**Kick-off: manual opener for 150 mm reticle pods, with its pod**

Mask shops and inspection rooms need to open SMIF reticle pods at benches that have no load port. We will supply a hand-worked pod opener together with a six-reticle pod: 100 sets a year. It is a premium product. Cleanliness and safe reticles come before cost.

**Work**
- Reticles are 152 × 152 × 6.35 mm and 0.32 kg each, touched only at their edges, and visible in the closed pod.
- The port follows the 150 mm SMIF pattern, so that pod and opener also suit the fab's equipment: two registration pins 152.4 mm apart and a third midway, noses 6.35 mm in diameter and 10 mm high; latch pins 125 mm apart. Check against SEMI E19.3.

**Use**
- One hand unlocks the pod with 30 N at most. The control survives a 200 N pull against its end stop.
- Opening and setting the shell aside takes 15 seconds at most.
- The removed shell has its own place on the tool, where its seal touches nothing.
- If someone lifts a full pod at any point of the unlocking stroke, the reticles must not fall.
- A full pod weighs 5.5 kg at most, since it is carried in one hand.

**Place**
- Bench area 720 × 360 mm, including everything that swings. A shelf hangs 500 mm above the bench, and the pod must open beneath it.
- Opener with empty pod: 16 kg at most.
- ISO class 5 room, 18 to 25 °C, no power or compressed air. Static drains to earth through less than 10⁹ Ω.
- The opener is wiped with dilute isopropanol, the pod with deionised water.

**Maker**
A precision machine shop. The volume won't carry large dedicated tools, and a few fitters assemble everything by hand.

## Design

**Two places on a small bench**

The tool needs a station where the pod opens and a rest for its shell. The shell's flange comes out at 216 × 243 mm. With the rest behind the station, two flanges and a guide between them need over 500 mm of depth, and I have 360. So they stand side by side, 251 mm apart, which leaves 8.5 mm between the station's side guide and the parked flange.

Height is the next limit. The shell must rise over the cassette, so every millimetre of cassette counts twice under the shelf. With six slots at 19.05 mm the cassette's top is 158.3 mm above the pod's underside. A lift of 175 mm clears it, and the handle then reaches 54 + 175 + 173 + 43 = 445 mm. A comfortable slot pitch of 25 mm would add 71 mm at the same clearance, and hit the shelf.

The base is one aluminium slab, 40 mm thick. Solid, it would weigh about 15.6 kg, which is nearly the whole allowance, so it is hollowed from below to a 6 mm deck. The hollow also takes the linkage: wear particles fall onto a bottom cover, away from the reticles. Rails and bridge pads are left standing in the same milling.

**One lever, four latch pins**

The pod's door is held by four sprung keys in the shell. Four latch pins must push them outward together. A rack and pinion would do it, but 5.3 mm in a 60° swing needs a pitch radius of 5.1 mm, and a lever stopped 3° short then loses 0.27 mm. I choose a crank of 10 mm radius with two 46 mm links. It ends 3° past dead centre, where those 3° move the sliders by only 0.02 mm. Both sliders get the same 5.3 mm stroke.

The lever is a 7075 bar, 18 × 6 mm, that swings 1.5 mm under the base, with its grip at 225 mm. A 200 N pull bends it with about 43 N·m at the outer screw hole, or some 140 MPa. The 45 N·m at the pivot goes into two 10 mm stop pins at 30 mm radius, 750 N each, and through the bridge's dowels, 110 mm apart, where the pull itself adds to it: up to about 510 N each. The pull acts some 60 mm above the bar and twists it with 12 N·m; over the bar's 9 mm half-width, that puts about 1,300 N on the two M4 screws, well below the 3,700 N at which two of grade A2-50 yield.

A bought ball plunger holds both ends. At 40 N in a 90° seat on a 32 mm radius, it asks for 40 × 32 / 225 = 5.7 N at the grip. Its 6 mm ball would dent aluminium, so it runs on a hardened 440C track bonded into the crank.

Someone will set a shut pod on an opener whose lever stands at open. Rigid latch pins would then hold the pod off its seat. Mine are sprung, with 6 mm of travel, and the keys' tails push them down by about 3.7 mm. The tails slope so that this push tends to shut the keys.

**A door that must not fall**

A plain flat latch could be left hanging by its last half millimetre. I undercut each key's nose by 30° and put a ridge in the door's pocket. Door, cassette and six reticles weigh about 3.5 kg, or 8.6 N a key. This load acts about 16.8·sin 30° − 1.5·cos 30° = 7 mm to the shutting side of the key's rod, so weight draws a key home. A key that hasn't passed the ridge lets the shell come off alone, and the door stays on its pins. Locked, a nose reaches 3 mm into the door; at open it swings 14° and clears the edge by about 0.9 mm.

The undercut has a price: a finger can still open a loaded key with about 12 N, by estimate. A steel guard under each key leaves only a 6 mm slot for the latch pin.

**Reticles, seal and air**

Cassette ledges slope by 8°, so a reticle rests on its chamfered edges only. As the shell comes down, the door lifts a hanging retainer by 9.5 mm, and its 17 mm parallel links carry it in by 7.3 mm. Rubber lips then press each reticle against the cassette's back with about 1 N. When the shell is lifted, the retainer drops away by its own weight.

The shell weighs about 12 N and must close its own seal. A squeezed cord would need perhaps 0.1 N/mm round 800 mm, or 80 N. A thin FKM lip, bent by 2.1 mm, takes about 4 N.

A tight hood floats on its own air. Twelve newtons over the 204 × 206 mm door is 285 Pa. Two bought filters, each open over 52 mm and rated 130 Pa at 5.3 cm/s, then pass about 490 cm³/s, so the 77 cm³ under the seal's stroke leaves in about 0.2 s.

**Made without large tools**

A moulded clear hood would be lighter to assemble, but a hundred a year won't pay for its tool. The pod is milled from dissipative polycarbonate: frame, top, four posts, door and cassette, with clear panes bonded into grooves. Aluminium is 2.2 times as dense, and would take a full pod past 5.5 kg. Sliders and keys are milled from acetal, retainer and shell rest from dissipative polypropylene. Pins are turned stainless; cover, links, keepers and guards are laser-cut. Only the gasket has a mould, a simple two-plate one, because a joint in its lip would leak. The cushions are cut from extruded profile. Feet, plunger, filters, handle, bushes, dowels and screws are bought.

The opener is built upside down. Registration pins and rest go in first, then the crank with its links, then the bridge with bush and stop pins over the journal. The links' outer eyes lie beyond the bridge, so the sliders are coupled in plain view. Keepers, plunger, cover, feet and lever follow, and the guides are set round a master pod. In the shell, keys, rods, springs and guards go into the frame before posts, panes, retainer and top; the gasket is pressed in last.

**Verdicts**

- Bench area: met. Length is 638 of 720 mm with the lever straight, in mid-swing. Width is 326 of 360 mm with the lever at locked, where the grip reaches 10 mm behind the base.
- Shelf: met, 445 of 500 mm with the shell lifted.
- Mass: met by estimate, 13.8 of 16 kg with the empty pod; a full pod is about 4.7 of 5.5 kg. Both are to be weighed.
- Effort of 30 N: to be tested. I expect 20 N at most.
- 200 N on the stop: to be tested. Stop pins and dowels see only 10 and 41 MPa of shear, and the screws have margin, but the crank's groove is tight. On its 28 × 3 mm flanks the 45 N·m peaks at 6 × 45,000 / (28² × 3) = 115 MPa, just where the groove's walls thin to 1.4 mm. Alone, these thin ends would see 115 × 3 / 1.4 = 246 MPa of shear at their roots, and 6061-T6 yields at about 160. But as they give, the load moves inward: the middle 20 mm of the walls, at least 5.3 mm thick, can take it all at 45,000 / (10² × 3) = 150 MPa of pressure and 85 MPa of shear. The opener must be held, or it slides first.
- Fifteen seconds: to be tested; I expect about ten.
- Parked seal: met, 1.9 mm clear of the rest.
- Reticles: six slots, 0.8 mm side play, edge contact only, seen through the front pane on both sides of the retainer. Met.
- No fall at part stroke: to be tested at every lever position with a full pod, above all where some keys have passed the ridge and others haven't.
- Port: spacing (152.4 and 125 mm), nose diameter (6.35 mm) and height (10 mm) are met. The pins' places from front to back and the latch stroke are not yet checked against SEMI E19.3, so no fab pod goes on before that.
- ISO class 5 and earth resistance: to be tested. Nothing needs power or air.
- Temperature and wiping: nothing in the design is sensitive to 18 to 25 °C, since 7 K changes the nest by 0.07 mm of its 0.8 mm play and a slider by 0.02 of 0.2 mm; the wiping agents are to be tested on the bonded joints.

Three weak spots stay open. With six reticles the last millimetre of closing may need a touch on the handle; the cushions need softer lips. An empty door may lift by 1 to 2 mm if the shell is snatched off; its front hollows need filters too. And the lever is soft downward: about 30 N on the grip bends it by 4 mm, and with the pivot's play it can touch the bench, so the feet must be taller.

design.py (build123d, millimetres) builds the pieces and their assembly, and ends with product, the parts list, where each made piece names the folder of its shop programs. Its other words: bodies: what moves as one, the first standing still; joins: how the copies of a body hold; joints: a tree, each at 0 in the pose drawn; after: joints that move first; holds_by: the pair that keeps a setting, or hand, or load; loose: taken away before the rest moves; stops: copies that meet at the end of a range; loops: pins that close a linkage; followers: pushed along until they touch; springs: their two ends; order: each copy with the way it comes from, and how far; show: about six seconds of the product at work; prop: only held or worked on; bends: pressed aside as the other moves; carries: the load of its use; yearly: how many are made in a year; spec: the ratings, loads, sizes and flows of such a product; turn: leaves its place by turning; tools: tool points with their payload. Part 1 of 3:

FILE: design.py
import math

from build123d import *


# ---- Base. The opening station is at the origin, the shell's rest to its left.
FOOT_H = 12
BASE_T = 40
DECK = FOOT_H + BASE_T
BASE_R = 158
BASE_W = 254
BASE_LEFT = 398  # station to the end of the extension
BASE_CORNER = 12
BASE_EDGE = 5
WAIST_R = 7  # where the round end meets the extension
REST_X = -251
DECK_T = 6
CEILING = DECK - DECK_T
COVER_T, COVER_INSET, COVER_GAP, COVER_HOLE = 3, 8, 0.3, 50
CAVITY_R = 126
BAY_W, BAY_D = 156, 248  # room for the sliders' crossbars
CELL_L, CELL_W, CELL_RIB = 98, 78, 20  # hollows under the extension
CELLS = [(REST_X + sx * (CELL_L + CELL_RIB) / 2, sy * (CELL_W + CELL_RIB) / 2) for sx in (-1, 1) for sy in (-1, 1)]
POCKET_R = 10.5
FEET = [(x, s * y) for x, y in ((84, 107), (-135, 100), (-374, 100)) for s in (-1, 1)]
COVER_SCREWS = [(138, 0), (-378, 0)] + [(x, s * y) for x, y in ((0, 138), (-84, 107), (REST_X, 109)) for s in (-1, 1)]
EARTH_X, EARTH_Z, EARTH_IN, EARTH_DEEP, EARTH_L = -160, 26, 10, 14, 25

# ---- Lever and crank, drawn open.
LEVER_ANGLE = -17
LEVER_SWING = 60
LEVER_R = 225
ARM_W, ARM_T = 18, 6
ARM_TOP = FOOT_H - 1.5  # it swings just under the base
ARM_Z = ARM_TOP - ARM_T
ARM_SCREWS = [(-10, 0), (10, 0)]
COLLAR_D, COLLAR_H = ARM_W, 8
GRIP_D, GRIP_NECK, GRIP_H, GRIP_TAPER, GRIP_DOME, GRIP_EDGE = 30, 22, 98, 60, 2, 1
GRIP_M, GRIP_STUD, GRIP_PILOT, GRIP_MOUTH, GRIP_BORE_DEEP = 12, 38, 12, 14, 45  # the stud's plain shank carries the grip
GRIP_LOCK_Z, GRIP_LOCK_L = 10, 6  # a set screw keeps the grip from unscrewing
GRIP_LOCK = Location((0, GRIP_M / 2 + GRIP_LOCK_L, GRIP_LOCK_Z), (-90, 0, 0))
SPINDLE_M, SPINDLE_DEEP, SPINDLE_SLOT, SPINDLE_SLOT_DEEP = 6, 14, 1.6, 2.5
BRIDGE_L, BRIDGE_W, BRIDGE_T, BRIDGE_R = 134, 84, 15, 6
BRIDGE_Z = FOOT_H + 5.5
BRIDGE_TOP = BRIDGE_Z + BRIDGE_T
PAD_X, PAD_W, PAD_PITCH = 55, 24, 28
BRIDGE_SCREWS = [(sx * PAD_X, sy * PAD_PITCH) for sx in (-1, 1) for sy in (-1, 1)]
BRIDGE_DOWELS = [(-PAD_X, 0), (PAD_X, 0)]
BRIDGE_SINK = 5.5
BUSH_BORE, BUSH_OD, BUSH_L, BUSH_FLANGE, BUSH_WALL = 35, 39, 16, 47, 2
JOURNAL_D = BUSH_BORE - 0.07  # f7 once it is hard anodised
THRUST_D, THRUST_BORE, END_PLAY = 48, 35.2, 0.25
THRUST_T = BRIDGE_Z - ARM_TOP - END_PLAY
DISC_D, DISC_T = 80, 7
DISC_Z = BRIDGE_TOP + BUSH_WALL
DISC_TOP = DISC_Z + DISC_T
ARM_GROOVE, HORN_L = 3, 28  # the arm is keyed between two horns of the crank's journal
CRANK_R, PAST_CENTRE = 10, 3
STOP_R, STOP_D, STOP_L, STOP_OUT, STOP_PLAY = 30, 10, 20, 8.5, 0.25
STOP_PINS = [(-STOP_R, 0), (STOP_R, 0)]
DETENT_R, DETENT_D, DETENT_HOLE, DETENT_GAP = 32, 5.2, 3, 0.2
TRACK_W, TRACK_T, TRACK_PLAY = 10, 2.8, 0.15  # the detent's ball runs and seats on a hardened track, let into the crank
DETENTS = [Vector(0, DETENT_R).rotate(Axis.Z, -LEVER_ANGLE - swing) for swing in (0, LEVER_SWING)]  # on the crank: open, locked
PLUNGER_M, PLUNGER_L, PLUNGER_BALL, PLUNGER_STROKE = 10, 19, 6, 2  # holds the lever against about 5 N at the grip
PLUNGER_MOUTH, PLUNGER_LIP, PLUNGER_DEEP, PLUNGER_SLOT, PLUNGER_EDGE = 5.9, 0.36, 11.4, 1.6, 0.8
PLUNGER_SEATED = PLUNGER_STROKE - DETENT_GAP - DETENT_D / 2 + PLUNGER_BALL / 2 * (math.sqrt(2) - 1)  # a detent's cone holds the ball in so far

# ---- Links, sliders and latch pins.
DOWEL_D, DOWEL_L, DOWEL_IN, DOWEL_SEAT, DOWEL_SOCKET = 4, 10, 6, 8, 4.5
LINK_L, LINK_W, LINK_T = 46, 12, 3
EYE_OD, EYE_L, EYE_FLANGE, EYE_T, EYE_LEAD = 5.5, 4, 9.5, 0.75, 0.25  # link bush
STEM_W, STEM_L, CROSSBAR_L, CROSSBAR_W, SLIDER_PLAY = 24, 56.5, 140, 14, 0.1
BOSS_L, BOSS_H = 15, 6.5  # under each end of the crossbar
RAIL_W, RAIL_L, RAIL_H, RAIL_R, RAIL_Y = 14, 44, 12, 2, 74
SLIDER_Z, SLIDER_T = CEILING - RAIL_H, RAIL_H - 2 * SLIDER_PLAY
RAIL_X = STEM_W / 2 + SLIDER_PLAY + RAIL_W / 2
KEEPER_L, KEEPER_W, KEEPER_T, KEEPER_PITCH = 52, 10, 2, 32
KEEPER_YS = [s * RAIL_Y + k * KEEPER_PITCH / 2 for s in (-1, 1) for k in (-1, 1)]
KEEPER_SCREWS = [(s * RAIL_X, y) for y in KEEPER_YS for s in (-1, 1)]
LATCH_X, LATCH_D, LATCH_H, LATCH_NOSE = 62.5, 3, 11, 1.4  # 150 mm SMIF port: latch pins 125 apart
LATCH_SHANK, LATCH_TAPER, LATCH_COLLAR, LATCH_COLLAR_H, LATCH_TAIL, LATCH_PLAY = 4, 6, 7, 3, 2.2, 0.15
LATCH_SLOT = 5
LATCH_STROKE, LATCH_FLOOR, LATCH_WELL = 6, 3, 6  # a shut pod that is set on the open lever pushes the pins down, and stays locked
PIN_SPRING_D, PIN_SPRING_WIRE, PIN_SPRING_COILS, PIN_SPRING_FREE, PIN_SPRING_L = 5.5, 0.45, 8, 17.5, 12  # 1.9 to 4 N
LATCH_Z, LATCH_COLLAR_Z = SLIDER_Z - BOSS_H, LATCH_FLOOR + PIN_SPRING_L
CLIP_D, CLIP_BORE, CLIP_T, CLIP_GAP = 7, 3.2, 0.6, (2.7, 2.9)  # DIN 6799 3.2


def crank_pin(swing=0):
    """The rear crank pin, with the lever swung so far from open."""
    angle = math.radians(90 - PAST_CENTRE + swing)
    return CRANK_R * math.cos(angle), CRANK_R * math.sin(angle)


def slider_y(swing=0):
    """The rear slider's link pin."""
    x, y = crank_pin(swing)
    return y + math.sqrt(LINK_L**2 - x**2)


LATCH_Y = slider_y() + STEM_L
LATCH_TRAVEL = slider_y() - slider_y(LEVER_SWING)

# ---- Pod door and its seat. Heights are from the underside of its bottom plate.
SEAT_H = 2  # door and shell stand this far over the deck
POD_Z = DECK + SEAT_H
REG_X, REG_FRONT, REG_REAR = 76.2, 76, 80  # 150 mm SMIF port: two pins 152.4 apart and one midway
REG_PINS = [(-REG_X, -REG_FRONT), (REG_X, -REG_FRONT), (0, REG_REAR)]
REG_D, REG_H, REG_NOSE, REG_COLLAR, REG_SHANK, REG_IN = 6.35, 10, 3, 12, 6, 5.5  # 150 mm SMIF port: noses of 1/4 inch, 10 over their collars
REG_SLOT_W, REG_SLOT_L, REG_SLOT_DEEP, REG_WINDOW = 6.5, 2, 8, 7.5
DOOR_W, DOOR_D, DOOR_T, DOOR_R = 204, 206, 16, 10  # with its bottom plate
DOOR_PLATE_T = 3
RIM_H, RIM_W, RIM_R, TABLE_EDGE = 13, 8, 3, 1  # the gasket seals on the rim's flat, further in than a key can reach
CATCH_W, CATCH_H = 25, 6  # key pockets
CATCH_DEEP, CATCH_R = 8, 3
CATCH_Z = DOOR_PLATE_T + CATCH_H
HOOK, HOOK_AT, HOOK_LAND = 30, 0.4, 0.1  # a pocket's roof rises at this angle behind a ridge, so that the door's weight draws the key in
HOOK_L, HOOK_R = 16.8, 3.3  # the two vee grooves that leave the ridge
RECESS_L, RECESS_H, RECESS_DEEP = 84, 3, 3.5  # in the door's edge, between the pockets
DOOR_CELL, DOOR_RIB, DOOR_CELL_DEEP = 62, 8, 9
DOOR_CELLS = [(sx * (DOOR_CELL + DOOR_RIB) / 2, sy * (DOOR_CELL + DOOR_RIB) / 2) for sx in (-1, 1) for sy in (-1, 1)]
DOOR_SINK, DOOR_SINK_D, DOOR_DOWEL_SEAT = 5.5, 7.5, 6.5
FILTER_D, FILTER_T, PLENUM_D, PLENUM_DEEP = 60, 0.3, 52, 2  # the pod breathes through the door's rear hollows, so that the shell neither floats nor sucks the door up
FILTERS, FILTER_Z = [(x, y) for x, y in DOOR_CELLS if y > 0], DOOR_PLATE_T + DOOR_CELL_DEEP
VENT_D, VENT_ASIDE = 10, 20  # near the rim, where a bulging filter can't shut it
VENTS = [(x, y + VENT_ASIDE) for x, y in FILTERS]
PLATE_SCREWS = [(0, 0)] + [(sx * 88, sy * 88) for sx in (-1, 1) for sy in (-1, 1)]

# ---- Cassette, for six masks 152 x 6.35 at a pitch of 3/4 inch.
MASK, MASK_T, MASK_EDGE = 152, 6.35, 0.4
NEST = 152.8  # mask nest 152
CASSETTE_Z = POD_Z + DOOR_T
CASSETTE_W, CASSETTE_FRONT, CASSETTE_REAR = 184, -49, 78
SIDE_T, LID_T = 4, 4
SLOTS, SLOT_PITCH, FIRST_SLOT = 6, 19.05, 21
LEDGE_ZS = [FIRST_SLOT + k * SLOT_PITCH for k in range(SLOTS + 1)]  # the last shelf carries the top plate
LOADED = (3, 4)
LEDGE_X, LEDGE_T, CREST_H = 69.5, 6, 3  # a shelf's tip, its thickness under the mask, and the rise of its profile before the sloping ledge is cut
LEDGE_SLOPE, LEDGE_TOUCH = 8, MASK / 2 - MASK_EDGE  # the ledges fall inward, so that a mask lies on its chamfered edges only
FLARE = 20  # the slots' side walls open towards the mouth and steer a mask in
MOUTH_X = CASSETTE_W / 2 - SIDE_T
FLARE_END = CASSETTE_FRONT + (MOUTH_X - NEST / 2) / math.tan(math.radians(FLARE))
CASSETTE_H = LEDGE_ZS[-1] + CREST_H
LEAD_L, LEAD_LAND, LEAD_R, RAMP_L, RAMP_R = 10, 2, 1, 40, 20  # the shelves' noses, and the foot's ramp
BACK_W, BACK_T, BACK_Y = 92, 6, 89
BACK_R, TAB_R, TAB_FLARE = 3, 8, 5
MASK_Y = BACK_Y - BACK_T / 2 - NEST / 2
LID_SCREW_X, LID_SCREW_YS = 83, (-25, 15, 55)
LID_SCREWS = [(s * LID_SCREW_X, y) for s in (-1, 1) for y in LID_SCREW_YS]
SIDE_FOOT_X = 80
SIDE_SCREWS = [(SIDE_FOOT_X, y) for y in (10, 60)]
BACK_FIXINGS = [(-30, BACK_Y), (30, BACK_Y)]  # screws below, dowels above
DOOR_SCREWS = [(s * x, y) for s in (-1, 1) for x, y in SIDE_SCREWS] + BACK_FIXINGS
SIDE_DOWELS = [(SIDE_FOOT_X, y) for y in (-5, 72)]  # they set the width of the nest
DOOR_DOWELS = [(s * x, y) for s in (-1, 1) for x, y in SIDE_DOWELS]
PEG_D, PEG_L, PEG_OUT, PEG_SEAT, PEG_SOCKET = 2, 8, 2, 6, 2.3

# ---- Shell. Heights are from the underside of its frame.
FRAME_W, FRAME_D, FRAME_H, FRAME_R = 216, 243, 22, 3
DOOR_PLAY = 0.5
DOOR_RECESS = DOOR_W + 2 * DOOR_PLAY, DOOR_D + 2 * DOOR_PLAY, DOOR_R + DOOR_PLAY
SHELL_W, SHELL_H = 196, 173
SHELL_INSIDE = 188
FUNNEL, FUNNEL_AT = 2.5, SHELL_INSIDE / 2 - 0.5  # lead-ins steer the frame over the cassette's sides and back
SHOULDER_Y, RIB_T = CASSETTE_FRONT - 2, 4  # two shoulders of the frame, and a clear rib on each, run on the cassette's front edges and keep the retainer off the masks
FUNNEL_BACK, FUNNEL_SHOULDER = 104, 82
FUNNEL_FRONT = SHOULDER_Y + SHELL_INSIDE / 2 - FUNNEL_AT
FUNNELS = [((-FUNNEL_BACK / 2, FUNNEL_AT), (FUNNEL_BACK / 2, FUNNEL_AT)),
           *[((s * FUNNEL_AT, CASSETTE_REAR), (s * FUNNEL_AT, CASSETTE_FRONT))[::s] for s in (1, -1)],
           *[((s * CASSETTE_W / 2, FUNNEL_FRONT), (s * FUNNEL_SHOULDER, FUNNEL_FRONT))[::s] for s in (1, -1)]]
SILL = 1.5  # posts and panes stand in a recess
TOP_T, TOP_EDGE = 13, 2
TOP_SKIN, TOP_HOLLOW = 6, (182, 166, 25)
TOP_Z, ROOF_Z = SHELL_H - TOP_T, SHELL_H - TOP_SKIN
POST, POST_R = 13, 3
SILL_RECESS = SHELL_W + 0.2, SHELL_W + 0.2, POST_R + 0.1
POST_AT = (SHELL_W - POST) / 2
POST_Z = FRAME_H - SILL
RIB_W = POST - (SHELL_W - SHELL_INSIDE) / 2
POSTS = [(sx * POST_AT, sy * POST_AT) for sx, sy in ((1, 1), (-1, 1), (-1, -1), (1, -1))]
PANE_T, PANE_LAP, PANE_PLAY = 2, 2.8, 0.15
PANE_AT = SHELL_INSIDE / 2 + PANE_T / 2
PANE_W = SHELL_W - 2 * POST + 2 * PANE_LAP
GROOVE_W, GROOVE_DEEP = PANE_T + 2 * PANE_PLAY, 3
GASKET_AT, GASKET_W, GASKET_DEEP = 0.5, 2.5, 2  # the gasket's groove, in from the door's edge
GASKET_SEAT = DOOR_T + GASKET_DEEP
LIP_AT, LIP_T, LIP_SLOPE, LIP_NECK, LIP_BEND = 6.4, 0.8, 30, 1.1, 2.1  # the door's rim bends the lip so far, with about 4 N in all, and by 0.7 when it hangs on the keys
LIP_GRIP = 0.2  # the rubber feet of gasket and cushions are so much a side wider than their grooves
LIP_TIP = Vector(LIP_AT, RIM_H - LIP_BEND)
LIP_HEEL = LIP_TIP + Vector(-1, math.tan(math.radians(LIP_SLOPE))) * (LIP_AT - GASKET_AT + LIP_GRIP)
LIP_TOP = LIP_TIP + Vector(0, LIP_T).rotate(Axis.Z, -LIP_SLOPE)
NOTCH_W, NOTCH_L, NOTCH_R, NOTCH_DEEP = 33, 18, 5, 2  # recess for the retainer's screws
HANGER_SCREWS = [(-11, -89), (11, -89)]
HANDLE_L, HANDLE_W, HANDLE_H, HANDLE_PITCH, HANDLE_FOOT = 126, 25, 43, 112, 13
BAR_L, BAR_W, BAR_T, BAR_CROWN, BAR_EDGE = 94, 21, 7, 2.5, 2  # the handle's bar
HANDLE_SPAN, HANDLE_R, HANDLE_WALL, HANDLE_RECESS = 90, 5, 3, 18
HANDLE_M, HANDLE_TAPPED = 6, 10.5
HANDLE_SCREWS = [(0, -HANDLE_PITCH / 2), (0, HANDLE_PITCH / 2)]

# ---- Keys. Their sizes are from the rod: outward, and up.
ROD_D, ROD_Y, ROD_Z = 5, 103, 25
KEY_W, KEY_EYE_D, KEY_PLAY = 8, 8.5, 0.2
KEY_EYE_R, EYE_SLOT_W = KEY_EYE_D / 2, KEY_W + 2 * KEY_PLAY
ROD_L = 2 * LATCH_X + EYE_SLOT_W
LUG_W, LUG_R, LUG_PLAY = 5, 4, 0.1  # the rod lies in a lug of the frame beside each key
LUG_X, LUG_TOP = LATCH_X - (EYE_SLOT_W + LUG_W) / 2, ROD_Z + KEY_EYE_R
KEY_BACK, KEY_KNEE, KEY_FOOT, KEY_HEEL = 1, 6.5, 13, 14
NOSE_W, NOSE_REACH, NOSE_LAND, NOSE_R, NOSE_BEVEL = 16, 3, 1.3, 0.3, 55
NOSE_TOP = ROD_Z - CATCH_Z - 0.1  # the tip before it is rounded; it swings past 0.3 under the door's ridge
THROAT = Vector(-NOSE_REACH, -NOSE_TOP) + Vector(3.7, 0).rotate(Axis.Z, -HOOK)  # the land runs out into a round throat
KEY_SOLE, KEY_TOE, KEY_TAIL, KEY_RAMP = 20.7, 7.2, 10.5, 30  # the tail rises beyond the toe, so that a push from below shuts the key
KEY_DROP = KEY_SOLE - (KEY_TAIL - KEY_TOE) * math.tan(math.radians(KEY_RAMP))
FORK_W, FORK_END, FORK_ROOF = 6, 6.5, 15.2  # the slot that takes the latch pin
NOSE = [(-NOSE_REACH, -NOSE_TOP), (-NOSE_REACH, -NOSE_TOP - NOSE_LAND), ((KEY_SOLE - NOSE_TOP - NOSE_LAND) / math.tan(math.radians(NOSE_BEVEL)) - NOSE_REACH, -KEY_SOLE)]
FORK = [(FORK_END, -FORK_ROOF), (FORK_END, -KEY_SOLE), (KEY_TOE, -KEY_SOLE)]
KEY_BAY_W, KEY_BAY_IN, KEY_BAY_OUT, KEY_BAY_H = 26, -5, 16, 14
KEY_WELL_OUT, KEY_WELL_H = 12, 20
KEY_BAYS = [(KEY_BAY_IN, KEY_BAY_OUT, KEY_BAY_H), (KEY_BAY_IN, KEY_WELL_OUT, DOOR_T), (KEY_BACK, KEY_WELL_OUT, KEY_WELL_H)]  # inner wall, outer wall, height
GUARD_L, GUARD_T, GUARD_PLAY, GUARD_PITCH = 46, 2, 0.2, 35  # a plate under each key lets in the latch pin, but no finger
GUARD_W, GUARD_Y = KEY_BAY_OUT - DOOR_PLAY - 2 * GUARD_PLAY, (KEY_BAY_OUT + DOOR_PLAY) / 2
GUARD_SCREWS = [(s * GUARD_PITCH / 2, GUARD_Y) for s in (-1, 1)]
EYE_SLOT_IN, EYE_SLOT_OUT, EYE_SLOT_DEEP = -6, 11.5, 2.8
SPRING_D, SPRING_WIRE, SPRING_COILS, SPRING_FREE, SPRING_L, SPRING_TILT = 4, 0.35, 10, 15, 10.5, 20  # 1.2 to 1.9 N, so that the shell's weight opens the keys
SPRING_SEAT, SPRING_BORE = (4, -10.5), 4.3
HEEL_Y = KEY_EYE_R + (KEY_HEEL - KEY_KNEE) * math.tan(math.radians(SPRING_TILT))
KEY_SWING = math.degrees(math.asin(KEY_BAY_OUT / math.hypot(KEY_TAIL, KEY_DROP)) - math.atan2(KEY_TAIL, KEY_DROP))  # the tail meets the bay's wall

# ---- Reticle retainer, hanging as it does off the door.
RETAINER_W, RETAINER_GAP, RETAINER_T = 52, 36, 9
RETAINER_Y, RETAINER_Z, RETAINER_H = -84, 6.5, 132  # its back face and its foot
RUNG_ZS, RUNG_H, RUNG_R = (64, 113), 7, 5.5
SOLE_T, SOLE_R, SOLE_BEVEL = 4, 2, 30  # the bevel steers the foot past a mask's edge
CUSHION_X, CUSHION_W, CUSHION_DEEP, CUSHION_Z, CUSHION_L = 21, 3, 2, 71.5, 113  # the groove in each rail; the cushion's middle and length
CUSHION_H, CUSHION_T, CUSHION_SLOPE, CUSHION_MITRE = 3.5, 1.5, 30, 45  # a mask bends the two lips by 1.3 to 1.8, with about 1 N
BRACKET_D, BRACKET_EAR, BRACKET_TAPPED = 9.5, 4, 7.5
HANGER_ROOF, STAND_FLOOR = 10, 2
STAND_SCREWS = [(s * (RETAINER_W + RETAINER_GAP) / 4, HANGER_SCREWS[0][1]) for s in (-1, 1)]
SWING_L, SWING_T, SWING_PLAY = 17, 8, 0.5
SWING_Y, SWING_DY, SWING_ZS = -89.5, 9, (40, 145.5)  # the links' fixed pins, and their reach at rest
SWING_DZ = -math.sqrt(SWING_L**2 - SWING_DY**2)
SWING_REST = math.degrees(math.asin(SWING_DY / SWING_L))
SWING_END = 60  # the upper link meets its bracket's roof
HINGE_D, HINGE_L = 4, 50  # plain dowels, tight in the links only
RETAINER_PINS = [(SWING_Y + SWING_DY - RETAINER_Y, z + SWING_DZ - RETAINER_Z) for z in SWING_ZS]

# ---- Guides, rest and pick holder.
GUIDE_PLAY, GUIDE_LEAD, GUIDE_LEAD_ANGLE = 0.5, 5, 30
GUIDE_BEVEL = GUIDE_LEAD * math.tan(math.radians(GUIDE_LEAD_ANGLE))
GUIDE_EDGE, GUIDE_SLOT_W = 1.5, 6
SIDE_GUIDE_L, SIDE_GUIDE_W, SIDE_GUIDE_H = 155, 26, 19
SIDE_GUIDE_X = FRAME_W / 2 + GUIDE_PLAY
SIDE_SLOT_AT, SIDE_SLOT_PITCH, SIDE_SLOT_L, SIDE_SEAT = 14, 106, 13, 6
END_GUIDE_L, END_GUIDE_W, END_GUIDE_H = 104, 20, 15
END_GUIDE_Y = FRAME_D / 2 + GUIDE_PLAY
END_SLOT_AT, END_SLOT_PITCH, END_SLOT_L, END_SEAT, END_SCREW_AT = 10.5, 52, 6, 13, 12.5
SIDE_GUIDE_SCREWS = [(sx * (SIDE_GUIDE_X + SIDE_SLOT_AT), sy * SIDE_SLOT_PITCH / 2) for sx in (-1, 1) for sy in (-1, 1)]
END_GUIDE_SCREWS = [(sx * END_SLOT_PITCH / 2, sy * (END_GUIDE_Y + END_SCREW_AT)) for sy in (-1, 1) for sx in (-1, 1)]
REST_H, REST_PLAY, REST_LEAD, REST_TAPPED = 11, 1, 2, 8
REST_BOSS = DOOR_W - REST_PLAY, DOOR_D - REST_PLAY, DOOR_R
REST_BAY_W, REST_BAY_DEEP = 60, 32  # room for the retainer's foot
REST_SCREWS = [(sx * 70, sy * 70) for sx in (-1, 1) for sy in (-1, 1)]
BOND_D, BOND_DEEP = 8, 0.5  # spot faces, left bare of anodising: the rest is earthed through its screws and their toothed washers
HOLDER_AT, HOLDER_W, HOLDER_L, HOLDER_H = (-378, -95), 24, 46, 30
HOLDER_R, HOLDER_BORE, HOLDER_DEEP, HOLDER_SCREW_YS = 6, 17, 26, (-16, 16)
HOLDER_SCREWS = [(HOLDER_AT[0], HOLDER_AT[1] + y) for y in HOLDER_SCREW_YS]

# ---- Standard parts and fits.
CLEAR = {2.5: 2.9, 3: 3.4, 4: 4.5, 5: 5.5, 6: 6.6}
COUNTERBORE = {3: 6.5, 5: 10}
CAP_HEAD = {3: (5.5, 2.5), 5: (8.5, 4)}  # head, key
SINK = 2.24  # ISO 10642 head, in diameters
BUTTON_D, BUTTON_H = {3: 5.7, 4: 7.6, 6: 10.5}, 0.55  # ISO 7380 head; its height in diameters
SMALL_KEY = {2.5: 1.5, 3: 2, 4: 2.5, 6: 4}  # of countersunk and button heads
FOOT_D, FOOT_SOLE, FOOT_EDGE, FOOT_SINK, FOOT_SEAT = 20, 17, 1, 9, 3.4
FOOT_WASHER, FOOT_WASHER_T = 10.6, 1
WASHER_D, WASHER_BORE, WASHER_T = {3: 7, 4: 9, 6: 12}, {3: 3.2, 4: 4.3, 6: 6.4}, {3: 0.5, 4: 0.8, 6: 1.6}  # ISO 7089
TOOTHED_D, TOOTHED_T, TOOTHED_ROOT, TOOTHED_SLIT, TOOTHED_COUNT = 6, 0.4, 4.6, 0.3, 9  # DIN 6798 A 3.2
NUT_FLATS, NUT_H = 7, 3.2  # ISO 4032 M4
THUMB_D, THUMB_T, THUMB_NECK, THUMB_NECK_H = 16, 4, 8, 5.2  # DIN 466 M4
CHAMFER, EDGE, PRESS_LEAD = 0.8, 0.5, 0.3  # lead-ins and edges in view; other broken edges; ends that are pressed in
SMALL_R, INSIDE_R = 1.6, 3.5  # inside corners, for cutters of 3 and 6
TAPPED = {2.5: 9, 3: 10, 4: 14, 5: 15}  # depth of a blind hole by its thread
PLASTIC_M3 = 11  # depth of the M3 holes in the ends of posts and cassette walls
RUN, PRESS = 0.05, 0.03
DOWEL_GRIP, PLASTIC_GRIP = 0.02, 0.05  # holes for pressed dowels are reamed so much under size
UP = (Align.CENTER, Align.CENTER, Align.MIN)
DOWN = (Align.CENTER, Align.CENTER, Align.MAX)


def over(points, z):
    """Places on a face that looks up."""
    return [Location((x, y, z)) for x, y in points]


def under(points, z):
    """Places on a face that looks down."""
    return [Location((x, y, z), (180, 0, 0)) for x, y in points]


def level(z):
    return Plane.XY.offset(z)


def keyhole(inset):
    """The base's outline."""
    with BuildSketch() as outline:
        Circle(BASE_R - inset)
        Rectangle(BASE_LEFT - inset, BASE_W - 2 * inset, align=(Align.MAX, Align.CENTER))
        fillet(outline.vertices().group_by(Axis.X)[0], BASE_CORNER)
        waist = [v for v in outline.vertices() if -BASE_R < v.X < 0]
        fillet(waist, WAIST_R + inset)
    return outline.sketch


# ================================================================ Base and deck

def make_base():
    ceiling = CEILING - FOOT_H
    with BuildPart() as base:
        extrude(keyhole(0), BASE_T)
        fillet(base.edges().group_by(Axis.Z)[-1], BASE_EDGE)
        chamfer(base.edges().group_by(Axis.Z)[0], CHAMFER)
        extrude(keyhole(COVER_INSET), COVER_T, mode=Mode.SUBTRACT)
        with BuildSketch():  # room for the linkage, and hollows
            Circle(CAVITY_R)
            RectangleRounded(BAY_W, BAY_D, POCKET_R)
            with Locations(*CELLS):
                RectangleRounded(CELL_L, CELL_W, POCKET_R)
        extrude(amount=ceiling, mode=Mode.SUBTRACT)
        with BuildSketch(level(ceiling)), GridLocations(2 * PAD_X, 0, 2, 1):  # pads for the bridge
            RectangleRounded(PAD_W, BRIDGE_W, BRIDGE_R)
        extrude(amount=BRIDGE_TOP - CEILING)
        with BuildSketch(level(ceiling)), GridLocations(2 * RAIL_X, 2 * RAIL_Y, 2, 2):  # rails for the sliders
            RectangleRounded(RAIL_W, RAIL_L, RAIL_R)
        extrude(amount=SLIDER_Z - CEILING)
        with BuildSketch(level(ceiling)), GridLocations(2 * LATCH_X, 2 * LATCH_Y - LATCH_TRAVEL, 2, 2):
            SlotCenterToCenter(LATCH_TRAVEL, LATCH_SLOT, rotation=90)
        extrude(amount=DECK_T, mode=Mode.SUBTRACT)
        with Locations(*over(REG_PINS, BASE_T)):
            Hole(REG_SHANK / 2, DECK_T)
        with Locations((REST_X, 0)), Locations(*under(REST_SCREWS, ceiling)):
            CounterBoreHole(CLEAR[3] / 2, BOND_D / 2, BOND_DEEP, DECK_T)
        with Locations(*over(SIDE_GUIDE_SCREWS + END_GUIDE_SCREWS + HOLDER_SCREWS, BASE_T), *under(COVER_SCREWS, COVER_T), *under(KEEPER_SCREWS, SLIDER_Z - FOOT_H)):
            Hole(3 / 2, TAPPED[3])  # M3
        with Locations(*under(FEET, COVER_T)):
            Hole(4 / 2, TAPPED[4])  # M4
        with Locations(*under(BRIDGE_SCREWS, BRIDGE_TOP - FOOT_H)):
            Hole(5 / 2, TAPPED[5])  # M5
        with Locations(*under(BRIDGE_DOWELS, BRIDGE_TOP - FOOT_H)):
            Hole((DOWEL_D - DOWEL_GRIP) / 2, DOWEL_SEAT)
        with Locations(Location((EARTH_X, BASE_W / 2, EARTH_Z - FOOT_H), (-90, 0, 0))):
            Hole(4 / 2, EARTH_DEEP)  # M4
    return base.part


def make_bottom_cover():
    with BuildPart() as cover:
        extrude(keyhole(COVER_INSET + COVER_GAP), COVER_T)
        with Locations(*under(COVER_SCREWS, 0)):
            CounterSinkHole(CLEAR[3] / 2, 3 * SINK / 2, counter_sink_angle=90)
        with Locations(*FEET):
            Hole(CLEAR[4] / 2)
        Hole(COVER_HOLE / 2)
    return cover.part


def guide(length, width, height, slot_at, slot_pitch, slot_length, seat):
    """A bar along y, its guiding face on x = 0 under a lead-in, set by two screws in sunk slots."""
    with BuildPart() as bar:
        with BuildSketch(Plane.XZ):
            Polygon((0, 0), (width, 0), (width, height), (GUIDE_BEVEL, height), (0, height - GUIDE_LEAD), align=None)
        extrude(amount=length / 2, both=True)
        fillet(bar.edges().group_by(Axis.Z)[-1].sort_by(Axis.X)[1:], GUIDE_EDGE)
        with BuildSketch(), Locations((slot_at, 0)), GridLocations(0, slot_pitch, 1, 2):
            SlotCenterToCenter(slot_length, CLEAR[3])
        extrude(amount=height, mode=Mode.SUBTRACT)
        with BuildSketch(level(seat)), Locations((slot_at, 0)), GridLocations(0, slot_pitch, 1, 2):
            SlotCenterToCenter(slot_length, GUIDE_SLOT_W)
        extrude(amount=height, mode=Mode.SUBTRACT)
    return bar.part


def make_side_guide():
    return guide(SIDE_GUIDE_L, SIDE_GUIDE_W, SIDE_GUIDE_H, SIDE_SLOT_AT, SIDE_SLOT_PITCH, SIDE_SLOT_L, SIDE_SEAT)


def make_end_guide():
    return guide(END_GUIDE_L, END_GUIDE_W, END_GUIDE_H, END_SLOT_AT, END_SLOT_PITCH, END_SLOT_L, END_SEAT)


def make_registration_pin():
    with BuildPart() as pin:
        Cylinder((REG_SHANK + PRESS) / 2, REG_IN, align=DOWN)
        chamfer(pin.edges().group_by(Axis.Z)[0], PRESS_LEAD)
        Cylinder(REG_COLLAR / 2, SEAT_H, align=UP)
        Cylinder(REG_D / 2, SEAT_H + REG_H, align=UP)
        fillet(pin.edges().group_by(Axis.Z)[-1], REG_NOSE)
    return pin.part


def retainer_bays():
    """At front and rear, so that the shell parks either way round."""
    with BuildSketch() as plan, GridLocations(0, DOOR_D, 1, 2):
        RectangleRounded(REST_BAY_W, 2 * REST_BAY_DEEP, INSIDE_R)
    return plan.sketch


def make_shell_rest():
    """The shell's frame stands on the ledge; the boss locates it and stays under the gasket."""
    with BuildPart() as rest:
        with BuildSketch():
            RectangleRounded(FRAME_W - 2 * REST_PLAY, FRAME_D - 2 * REST_PLAY, FRAME_R)
        extrude(amount=SEAT_H)
        with BuildSketch():
            RectangleRounded(*REST_BOSS)
        extrude(amount=REST_H)
        chamfer(rest.edges().group_by(Axis.Z)[-1], REST_LEAD)
        with BuildSketch(level(SEAT_H)), GridLocations(2 * LATCH_X, DOOR_D, 2, 2):  # the keys pass freely
            RectangleRounded(KEY_BAY_W + 2 * REST_PLAY, 2 * (REST_PLAY - KEY_BAY_IN), INSIDE_R)
        extrude(amount=REST_H, mode=Mode.SUBTRACT)
        extrude(level(SEAT_H) * retainer_bays(), REST_H, mode=Mode.SUBTRACT)
        with Locations(*under(REST_SCREWS, 0)):
            Hole(3 / 2, REST_TAPPED)  # M3
    return rest.part


def make_pick_holder():
    """A socket for the handle of a mask pick"""
    with BuildPart() as holder:
        with BuildSketch():
            RectangleRounded(HOLDER_W, HOLDER_L, HOLDER_R)
        extrude(amount=HOLDER_H)
        with Locations((0, 0, HOLDER_H)):
            Hole(HOLDER_BORE / 2, HOLDER_DEEP)
        chamfer(holder.edges().group_by(Axis.Z)[-1], CHAMFER)
        with Locations(*over([(0, y) for y in HOLDER_SCREW_YS], HOLDER_H)):
            CounterBoreHole(CLEAR[3] / 2, COUNTERBORE[3] / 2, HOLDER_H - SIDE_SEAT)
    return holder.part


# ================================================================ Lever and linkage

def make_bridge():
    with BuildPart() as bridge:
        with BuildSketch():
            RectangleRounded(BRIDGE_L, BRIDGE_W, BRIDGE_R)
        extrude(amount=BRIDGE_T)
        with Locations((0, 0, BRIDGE_T)):
            CounterSinkHole(BUSH_OD / 2, BUSH_OD / 2 + BUSH_WALL, counter_sink_angle=90)
        with Locations(*under(BRIDGE_SCREWS, 0)):
            CounterBoreHole(CLEAR[5] / 2, COUNTERBORE[5] / 2, BRIDGE_SINK)
        with Locations(*BRIDGE_DOWELS):
            Hole((DOWEL_D + 2 * RUN) / 2)
        with Locations(*STOP_PINS):
            Hole((STOP_D - PRESS) / 2)
        with Locations((0, DETENT_R)):
            Hole(PLUNGER_M / 2)
    return bridge.part


def track_plan(width):
    """The way of the detent's ball over the crank."""
    with BuildSketch() as plan:
        with BuildLine(mode=Mode.PRIVATE):
            path = CenterArc((0, 0), DETENT_R, 90 - LEVER_ANGLE - LEVER_SWING, LEVER_SWING)
        SlotArc(path, width)
    return plan.sketch


def make_crank():
    """The disc stands on z = 0 with its journal below; the arm's groove runs along x."""
    groove = DISC_Z - ARM_TOP
    short = math.degrees(STOP_PLAY / STOP_R)
    with BuildPart() as crank:
        Cylinder(DISC_D / 2, DISC_T, align=UP)
        chamfer(crank.edges().filter_by(GeomType.CIRCLE), EDGE)
        Cylinder(JOURNAL_D / 2, groove + ARM_GROOVE, align=DOWN)
        chamfer(crank.edges().group_by(Axis.Z)[0], CHAMFER)
        with Locations((0, 0, -groove)):
            Box(DISC_D, ARM_W + RUN, ARM_GROOVE, align=DOWN, mode=Mode.SUBTRACT)
            with GridLocations(2 * HORN_L, 0, 2, 1):  # the horns end in lands
                Box(HORN_L, BUSH_BORE, ARM_GROOVE, align=DOWN, mode=Mode.SUBTRACT)
        with Locations(*under(ARM_SCREWS, -groove)):
            Hole(4 / 2, TAPPED[4])  # M4
        with BuildSketch():  # the ends of these slots are the lever's stops
            for start in (0, 180):
                with BuildLine(mode=Mode.PRIVATE):
                    path = CenterArc((0, 0), STOP_R, start - LEVER_ANGLE - LEVER_SWING + short, LEVER_SWING - 2 * short)
                SlotArc(path, STOP_D + 2 * STOP_PLAY)
        extrude(amount=DISC_T, mode=Mode.SUBTRACT)
        with Locations((0, 0, DISC_T)), PolarLocations(CRANK_R, 2, 90 - PAST_CENTRE - LEVER_ANGLE):
            Hole((DOWEL_D - DOWEL_GRIP) / 2, DOWEL_SEAT)
        extrude(track_plan(TRACK_W + 2 * TRACK_PLAY), TRACK_T, mode=Mode.SUBTRACT)
    return crank.part


def make_detent_track():
    """Hardened and ground, with a seat at open and at locked; it runs with a film of PFPE grease."""
    with BuildPart() as track:
        extrude(track_plan(TRACK_W), TRACK_T)
        with Locations(*under([(seat.X, seat.Y) for seat in DETENTS], 0)):
            CounterSinkHole(DETENT_HOLE / 2, DETENT_D / 2, counter_sink_angle=90)
    return track.part


def make_thrust_ring():
    with BuildPart() as ring:
        Cylinder(THRUST_D / 2, THRUST_T, align=UP)
        chamfer(ring.edges().filter_by(GeomType.CIRCLE), EDGE)
        Hole(THRUST_BORE / 2)
    return ring.part


def make_arm():
    with BuildPart() as arm:
        with BuildSketch():
            tail = (THRUST_D - ARM_W) / 2
            SlotCenterPoint(((LEVER_R - tail) / 2, 0), (LEVER_R, 0), ARM_W)
        extrude(amount=ARM_T)
        with Locations(*under(ARM_SCREWS, 0)):
            CounterSinkHole(CLEAR[4] / 2, 4 * SINK / 2, counter_sink_angle=90)
        with Locations(*under([(LEVER_R, 0)], 0)):
            CounterSinkHole(CLEAR[SPINDLE_M] / 2, SPINDLE_M * SINK / 2, counter_sink_angle=90)
    return arm.part


def make_grip_spindle():
    with BuildPart() as spindle:
        Cylinder(COLLAR_D / 2, COLLAR_H, align=UP)
        chamfer(spindle.edges().filter_by(GeomType.CIRCLE), EDGE)
        Cylinder(GRIP_M / 2, COLLAR_H + GRIP_STUD, align=UP)
        chamfer(spindle.edges().group_by(Axis.Z)[-1], 0.1 * GRIP_M)
        Hole(SPINDLE_M / 2, SPINDLE_DEEP)
        with Locations((0, 0, COLLAR_H + GRIP_STUD)):  # a screwdriver holds it while its screw is tightened
            Box(GRIP_M, SPINDLE_SLOT, SPINDLE_SLOT_DEEP, align=DOWN, mode=Mode.SUBTRACT)
    return spindle.part


def make_grip():
    with BuildPart() as grip:
        with BuildSketch(Plane.XZ) as half:
            with BuildLine():
                Polyline((0, GRIP_H), (0, 0), (GRIP_NECK / 2, 0))
                TangentArc((GRIP_D / 2, GRIP_TAPER), (GRIP_NECK / 2, 0), tangent=(0, -1))
                Line((GRIP_D / 2, GRIP_TAPER), (GRIP_D / 2, GRIP_H - GRIP_DOME))
                TangentArc((0, GRIP_H), (GRIP_D / 2, GRIP_H - GRIP_DOME), tangent=(1, 0))
            make_face()
            fillet(half.vertices().sort_by(Axis.Y)[-2], GRIP_EDGE)
        revolve(axis=Axis.Z)
        Hole(GRIP_M / 2, GRIP_BORE_DEEP)
        Hole(GRIP_M / 2 + RUN, GRIP_MOUTH)
        with Locations(GRIP_LOCK):
            Hole(3 / 2, TAPPED[3])  # M3
    return grip.part


def make_link():
    with BuildPart() as link:
        with BuildSketch():
            SlotCenterPoint((LINK_L / 2, 0), (LINK_L, 0), LINK_W)
        extrude(amount=LINK_T)
        with Locations((0, 0), (LINK_L, 0)):
            Hole(EYE_OD / 2)
    return link.part


def make_slider():
    """A T, with the link's pin at the origin and the latch pins in its crossbar."""
    tongue = DISC_TOP - SLIDER_Z
    with BuildPart() as slider:
        with BuildSketch() as plan:
            with Locations((0, STEM_L / 2)):
                Rectangle(STEM_W, STEM_L + CROSSBAR_W)
            with Locations((0, STEM_L)):
                Rectangle(CROSSBAR_L, CROSSBAR_W)
            fillet(plan.vertices(), INSIDE_R)
        extrude(amount=SLIDER_T)
        with Locations((0, 0, tongue)):
            Box(STEM_W, CROSSBAR_W, SLIDER_T, align=UP, mode=Mode.SUBTRACT)
        Hole((DOWEL_D - PLASTIC_GRIP) / 2)
        with BuildSketch(), Locations((0, STEM_L)):  # bosses, for a long guide
            RectangleRounded(CROSSBAR_L, CROSSBAR_W, INSIDE_R)
            Rectangle(CROSSBAR_L - 2 * BOSS_L, CROSSBAR_W, mode=Mode.SUBTRACT)
        extrude(amount=-BOSS_H)
        with Locations(*over([(-LATCH_X, STEM_L), (LATCH_X, STEM_L)], SLIDER_T)):  # guide, spring's well, and the collar's bore, whose floor is its stop
            CounterBoreHole(LATCH_SHANK / 2, LATCH_WELL / 2, SLIDER_T + BOSS_H - LATCH_FLOOR)
            Hole(LATCH_COLLAR / 2, SLIDER_T + BOSS_H - LATCH_COLLAR_Z + LATCH_STROKE)
    return slider.part


def make_latch_pin():
    """Hardened. A spring under its collar holds it up, with its clip against the slider's boss on z = 0."""
    shank, neck = (LATCH_SHANK - LATCH_PLAY) / 2, LATCH_COLLAR_Z + LATCH_COLLAR_H
    with BuildPart() as pin:
        with Locations((0, 0, -LATCH_TAIL)):
            Cylinder(shank, LATCH_TAIL + LATCH_COLLAR_Z, align=UP)
        with Locations((0, 0, LATCH_COLLAR_Z)):
            Cylinder((LATCH_COLLAR - LATCH_PLAY) / 2, LATCH_COLLAR_H, align=UP)
        chamfer(pin.edges().group_by(Axis.Z)[0] + pin.edges().filter_by(GeomType.CIRCLE).group_by(SortBy.RADIUS)[-1], PRESS_LEAD)
        with Locations((0, 0, neck)):
            Cone(shank, LATCH_D / 2, LATCH_TAPER, align=UP)
        extrude(pin.faces().sort_by(Axis.Z)[-1], DECK + LATCH_H - LATCH_Z - neck - LATCH_TAPER)
        fillet(pin.edges().group_by(Axis.Z)[-1], LATCH_NOSE)
        with BuildSketch():  # the clip's groove
            Circle(LATCH_SHANK)
            Circle(CLIP_BORE / 2, mode=Mode.SUBTRACT)
        extrude(amount=-CLIP_T - RUN, mode=Mode.SUBTRACT)
    return pin.part


def coil(d, wire, length):
    with BuildPart() as spring:
        Cylinder(d / 2, length, align=UP)
        Hole(d / 2 - wire)
    return spring.part


def make_pin_spring():
    return coil(PIN_SPRING_D, PIN_SPRING_WIRE, PIN_SPRING_L)


def make_keeper():
    with BuildPart() as keeper:
        with BuildSketch():
            RectangleRounded(KEEPER_L, KEEPER_W, RAIL_R)
        extrude(amount=KEEPER_T)
        with GridLocations(2 * RAIL_X, 0, 2, 1):
            Hole(CLEAR[3] / 2)
    return keeper.part


# ================================================================ Pod door and cassette

def door_plan(inset=0):
    with BuildSketch() as plan:
        RectangleRounded(DOOR_W - 2 * inset, DOOR_D - 2 * inset, DOOR_R - inset)
    return plan.sketch


def registration_slots(width):
    """Three radial slots, which centre the door on the registration pins."""
    with BuildSketch() as slots:
        for x, y in REG_PINS:
            with Locations((x, y)):
                SlotCenterToCenter(REG_SLOT_L, width, rotation=math.degrees(math.atan2(y, x)))
    return slots.sketch


def at_keys(width, inner, outer, corner):
    """The plan of a pocket at each of the four keys."""
    with BuildSketch() as plan, GridLocations(2 * LATCH_X, 2 * ROD_Y + inner + outer, 2, 2):
        RectangleRounded(width, outer - inner, corner)
    return plan.sketch


def hook_groove():
    """A shallow vee along x with round ends, rising from z = 0."""
    rise = HOOK_R * math.tan(math.radians(HOOK))
    with BuildPart() as groove:
        with BuildSketch(Plane.YZ):
            Polygon((-HOOK_R, 0), (HOOK_R, 0), (0, rise), align=None)
        extrude(amount=HOOK_L / 2, both=True)
        for end in (-1, 1):
            with BuildSketch(Plane.YZ.offset(end * HOOK_L / 2)):
                Polygon((0, 0), (-end * HOOK_R, 0), (0, rise), align=None)
            revolve(axis=Axis((end * HOOK_L / 2, 0, 0), (0, 0, 1)), revolution_arc=180)
    return groove.part


def door_recesses():
    with BuildSketch() as plan, GridLocations(0, DOOR_D, 1, 2):
        RectangleRounded(RECESS_L, 2 * RECESS_DEEP, CATCH_R)
    return plan.sketch


HOOKS = [(sx * LATCH_X, sy * (DOOR_D / 2 - HOOK_AT + k * (HOOK_R + HOOK_LAND / 2))) for sy in (-1, 1) for sx in (sy, -sy) for k in (1, -1)]


def make_door():
    underside, groove = level(DOOR_PLATE_T), hook_groove()
    with BuildPart() as door:
        extrude(underside * door_plan(), RIM_H - DOOR_PLATE_T)
        chamfer(door.edges().group_by(Axis.Z)[0], EDGE)
        fillet(door.edges().group_by(Axis.Z)[-1], RIM_R)
        extrude(level(RIM_H) * door_plan(RIM_W), DOOR_T - RIM_H)
        fillet(door.edges().group_by(Axis.Z)[-1], TABLE_EDGE)
        extrude(underside * at_keys(CATCH_W, -CATCH_DEEP, CATCH_DEEP, CATCH_R), CATCH_H, mode=Mode.SUBTRACT)
        with Locations(*over(HOOKS, CATCH_Z)):
            add(groove, mode=Mode.SUBTRACT)
        extrude(underside * door_recesses(), RECESS_H, mode=Mode.SUBTRACT)
        extrude(underside * registration_slots(REG_SLOT_W), REG_SLOT_DEEP, mode=Mode.SUBTRACT)
        chamfer(door.faces().sort_by(Axis.Z)[0].inner_wires().edges(), CHAMFER)
        with BuildSketch(underside), Locations(*DOOR_CELLS):
            RectangleRounded(DOOR_CELL, DOOR_CELL, POCKET_R)
        extrude(amount=DOOR_CELL_DEEP, mode=Mode.SUBTRACT)
        with Locations(*over(FILTERS, FILTER_Z)):
            Cylinder(PLENUM_D / 2, PLENUM_DEEP, align=UP, mode=Mode.SUBTRACT)
        with Locations(*VENTS):
            Hole(VENT_D / 2)
        with Locations(*under(DOOR_SCREWS, DOOR_PLATE_T)):
            CounterBoreHole(CLEAR[3] / 2, DOOR_SINK_D / 2, DOOR_SINK)
        with Locations(*under(PLATE_SCREWS, DOOR_PLATE_T)):
            Hole(3 / 2, TAPPED[3])  # M3
        with Locations(*over(DOOR_DOWELS, DOOR_T)):  # a slip fit, which doesn't stress the polycarbonate; the cassette shuts the dowels in
            Hole((DOWEL_D + RUN) / 2, DOOR_DOWEL_SEAT)
    return door.part


def make_door_plate():
    """Shuts the door's hollows and key pockets from below, and rests on the collars of the registration pins."""
    with BuildPart() as plate:
        extrude(door_plan(), DOOR_PLATE_T)
        chamfer(plate.edges().group_by(Axis.Z)[-1], EDGE)
        extrude(registration_slots(REG_WINDOW), DOOR_PLATE_T, mode=Mode.SUBTRACT)
        chamfer(plate.edges().group_by(Axis.Z)[0], EDGE)
        with Locations(*VENTS):
            Hole(VENT_D / 2)
        with Locations(*under(PLATE_SCREWS, 0)):
            CounterSinkHole(CLEAR[3] / 2, 3 * SINK / 2, counter_sink_angle=90)
    return plate.part


def ledge_rise(x):
    """The height of a ledge over its mask's underside."""
    return (x - LEDGE_TOUCH) * math.tan(math.radians(LEDGE_SLOPE))

def shelves(rear=CASSETTE_REAR):
    """The foot and the shelves of a cassette wall, seen from the side."""
    depth = rear - CASSETTE_FRONT
    with BuildSketch() as foot:
        Polygon((0, 0), (depth, 0), (depth, FIRST_SLOT + CREST_H), (RAMP_L, FIRST_SLOT + CREST_H), (0, LEAD_LAND), align=None)
        fillet(foot.vertices().sort_by(Axis.X)[2], RAMP_R)
        fillet(foot.vertices().sort_by(Axis.Y)[2], LEAD_R)
    with BuildSketch() as shelf:  # its round nose leads the mask in
        with BuildLine():
            Polyline((0, LEAD_LAND - LEDGE_T), (0, -LEDGE_T), (depth, -LEDGE_T), (depth, CREST_H), (LEAD_L, CREST_H))
            TangentArc((LEAD_L, CREST_H), (0, LEAD_LAND - LEDGE_T), tangent=(-1, 0))
        make_face()
        fillet(shelf.vertices().group_by(Axis.X)[0].sort_by(Axis.Y)[0], LEAD_R)
    with BuildSketch() as comb, Locations((CASSETTE_FRONT, 0)):
        add(foot.sketch)
        with Locations(*[(0, z) for z in LEDGE_ZS[1:]]):
            add(shelf.sketch)
    return comb.sketch


def make_cassette_right():
    """x and y are from the door's middle, z from its top. The wall guides a mask over the whole height of its slot."""
    with BuildPart() as side:
        extrude(Plane.YZ.offset(LEDGE_X) * shelves(), MOUTH_X - LEDGE_X)
        with BuildSketch(Plane.XZ), Locations(*[(0, z) for z in LEDGE_ZS]):  # the ledges that the masks lie on
            Polygon((LEDGE_X, ledge_rise(LEDGE_X)), (MOUTH_X, ledge_rise(MOUTH_X)), (MOUTH_X, CREST_H), (LEDGE_X, CREST_H), align=None)
        extrude(amount=CASSETTE_REAR, both=True, mode=Mode.SUBTRACT)
        with BuildSketch():  # the wall
            Polygon((MOUTH_X, CASSETTE_FRONT), (CASSETTE_W / 2, CASSETTE_FRONT), (CASSETTE_W / 2, CASSETTE_REAR), (NEST / 2, CASSETTE_REAR), (NEST / 2, FLARE_END), align=None)
        extrude(amount=CASSETTE_H)
        with Locations(*over([(LID_SCREW_X, y) for y in LID_SCREW_YS], CASSETTE_H)):
            Hole(2.5 / 2, TAPPED[2.5])  # M2.5
        with Locations(*under(SIDE_SCREWS, 0)):
            Hole(3 / 2, PLASTIC_M3)
        with Locations(*under(SIDE_DOWELS, 0)):
            Hole((DOWEL_D + 2 * RUN) / 2, DOWEL_SOCKET)
    return side.part


def make_cassette_left():
    right = make_cassette_right()
    with BuildPart() as side:
        add(right)
        mirror(about=Plane.YZ, mode=Mode.REPLACE)
    return side.part


def make_cassette_back():
    places = [(x, 0) for x, _ in BACK_FIXINGS]
    with BuildPart() as back:
        Box(BACK_W, BACK_T, CASSETTE_H, align=UP)
        fillet(back.edges().filter_by(Axis.Z).group_by(Axis.Y)[-1], BACK_R)
        with Locations(*under(places, 0)):
            Hole(3 / 2, PLASTIC_M3)
        with Locations(*over(places, CASSETTE_H)):
            Hole((PEG_D + RUN) / 2, PEG_SEAT)
    return back.part


def make_cassette_top():
    tab, root = BACK_Y + BACK_T / 2, BACK_W / 2 + TAB_FLARE
    with BuildPart() as top:
        with BuildSketch() as plan:
            with Locations((0, CASSETTE_FRONT)):
                Rectangle(CASSETTE_W, CASSETTE_REAR - CASSETTE_FRONT, align=(Align.CENTER, Align.MIN))
            Polygon((-root, CASSETTE_REAR), (root, CASSETTE_REAR), (BACK_W / 2, tab), (-BACK_W / 2, tab), align=None)
            fillet(plan.vertices().group_by(Axis.Y)[1].sort_by(Axis.X)[1:3], TAB_R)
            fillet(plan.vertices().group_by(Axis.Y)[-1], BACK_R)
        extrude(amount=LID_T)
        with Locations(*over(LID_SCREWS, LID_T)):
            CounterSinkHole(CLEAR[2.5] / 2, 2.5 * SINK / 2, counter_sink_angle=90)
        with Locations(*under(BACK_FIXINGS, 0)):
            Hole((PEG_D + 2 * RUN) / 2, PEG_SOCKET)
    return top.part


def make_reticle():
    """mask 152"""
    with BuildPart() as reticle:
        Box(MASK, MASK, MASK_T, align=UP)
        chamfer(reticle.edges(), MASK_EDGE)
    return reticle.part


# ================================================================ Pod shell

SIDES = [Rot(0, 0, 180), Rot(0, 0, 0)]  # front, rear
RODS = [side * Pos(0, ROD_Y, ROD_Z) for side in SIDES]
KEYS = [rod * Pos(x, 0, 0) for rod in RODS for x in (-LATCH_X, LATCH_X)]
GUARDS = [key * Pos(0, 0, -ROD_Z) for key in KEYS]
GUARD_FIXINGS = [guard * screw for guard in GUARDS for screw in under(GUARD_SCREWS, 0)]
ROD_ENDS = under([(0, 0)], -ROD_L / 2) + over([(0, 0)], ROD_L / 2)
KEY_SPRING = Location((0, *SPRING_SEAT), (SPRING_TILT - 90, 0, 0))


def gasket_plan():
    with BuildSketch() as plan:
        add(door_plan(GASKET_AT))
        add(door_plan(GASKET_AT + GASKET_W), mode=Mode.SUBTRACT)
    return plan.sketch


def guard_seats():
    return at_keys(GUARD_L + 2 * GUARD_PLAY, KEY_BAY_IN, KEY_BAY_OUT, INSIDE_R)
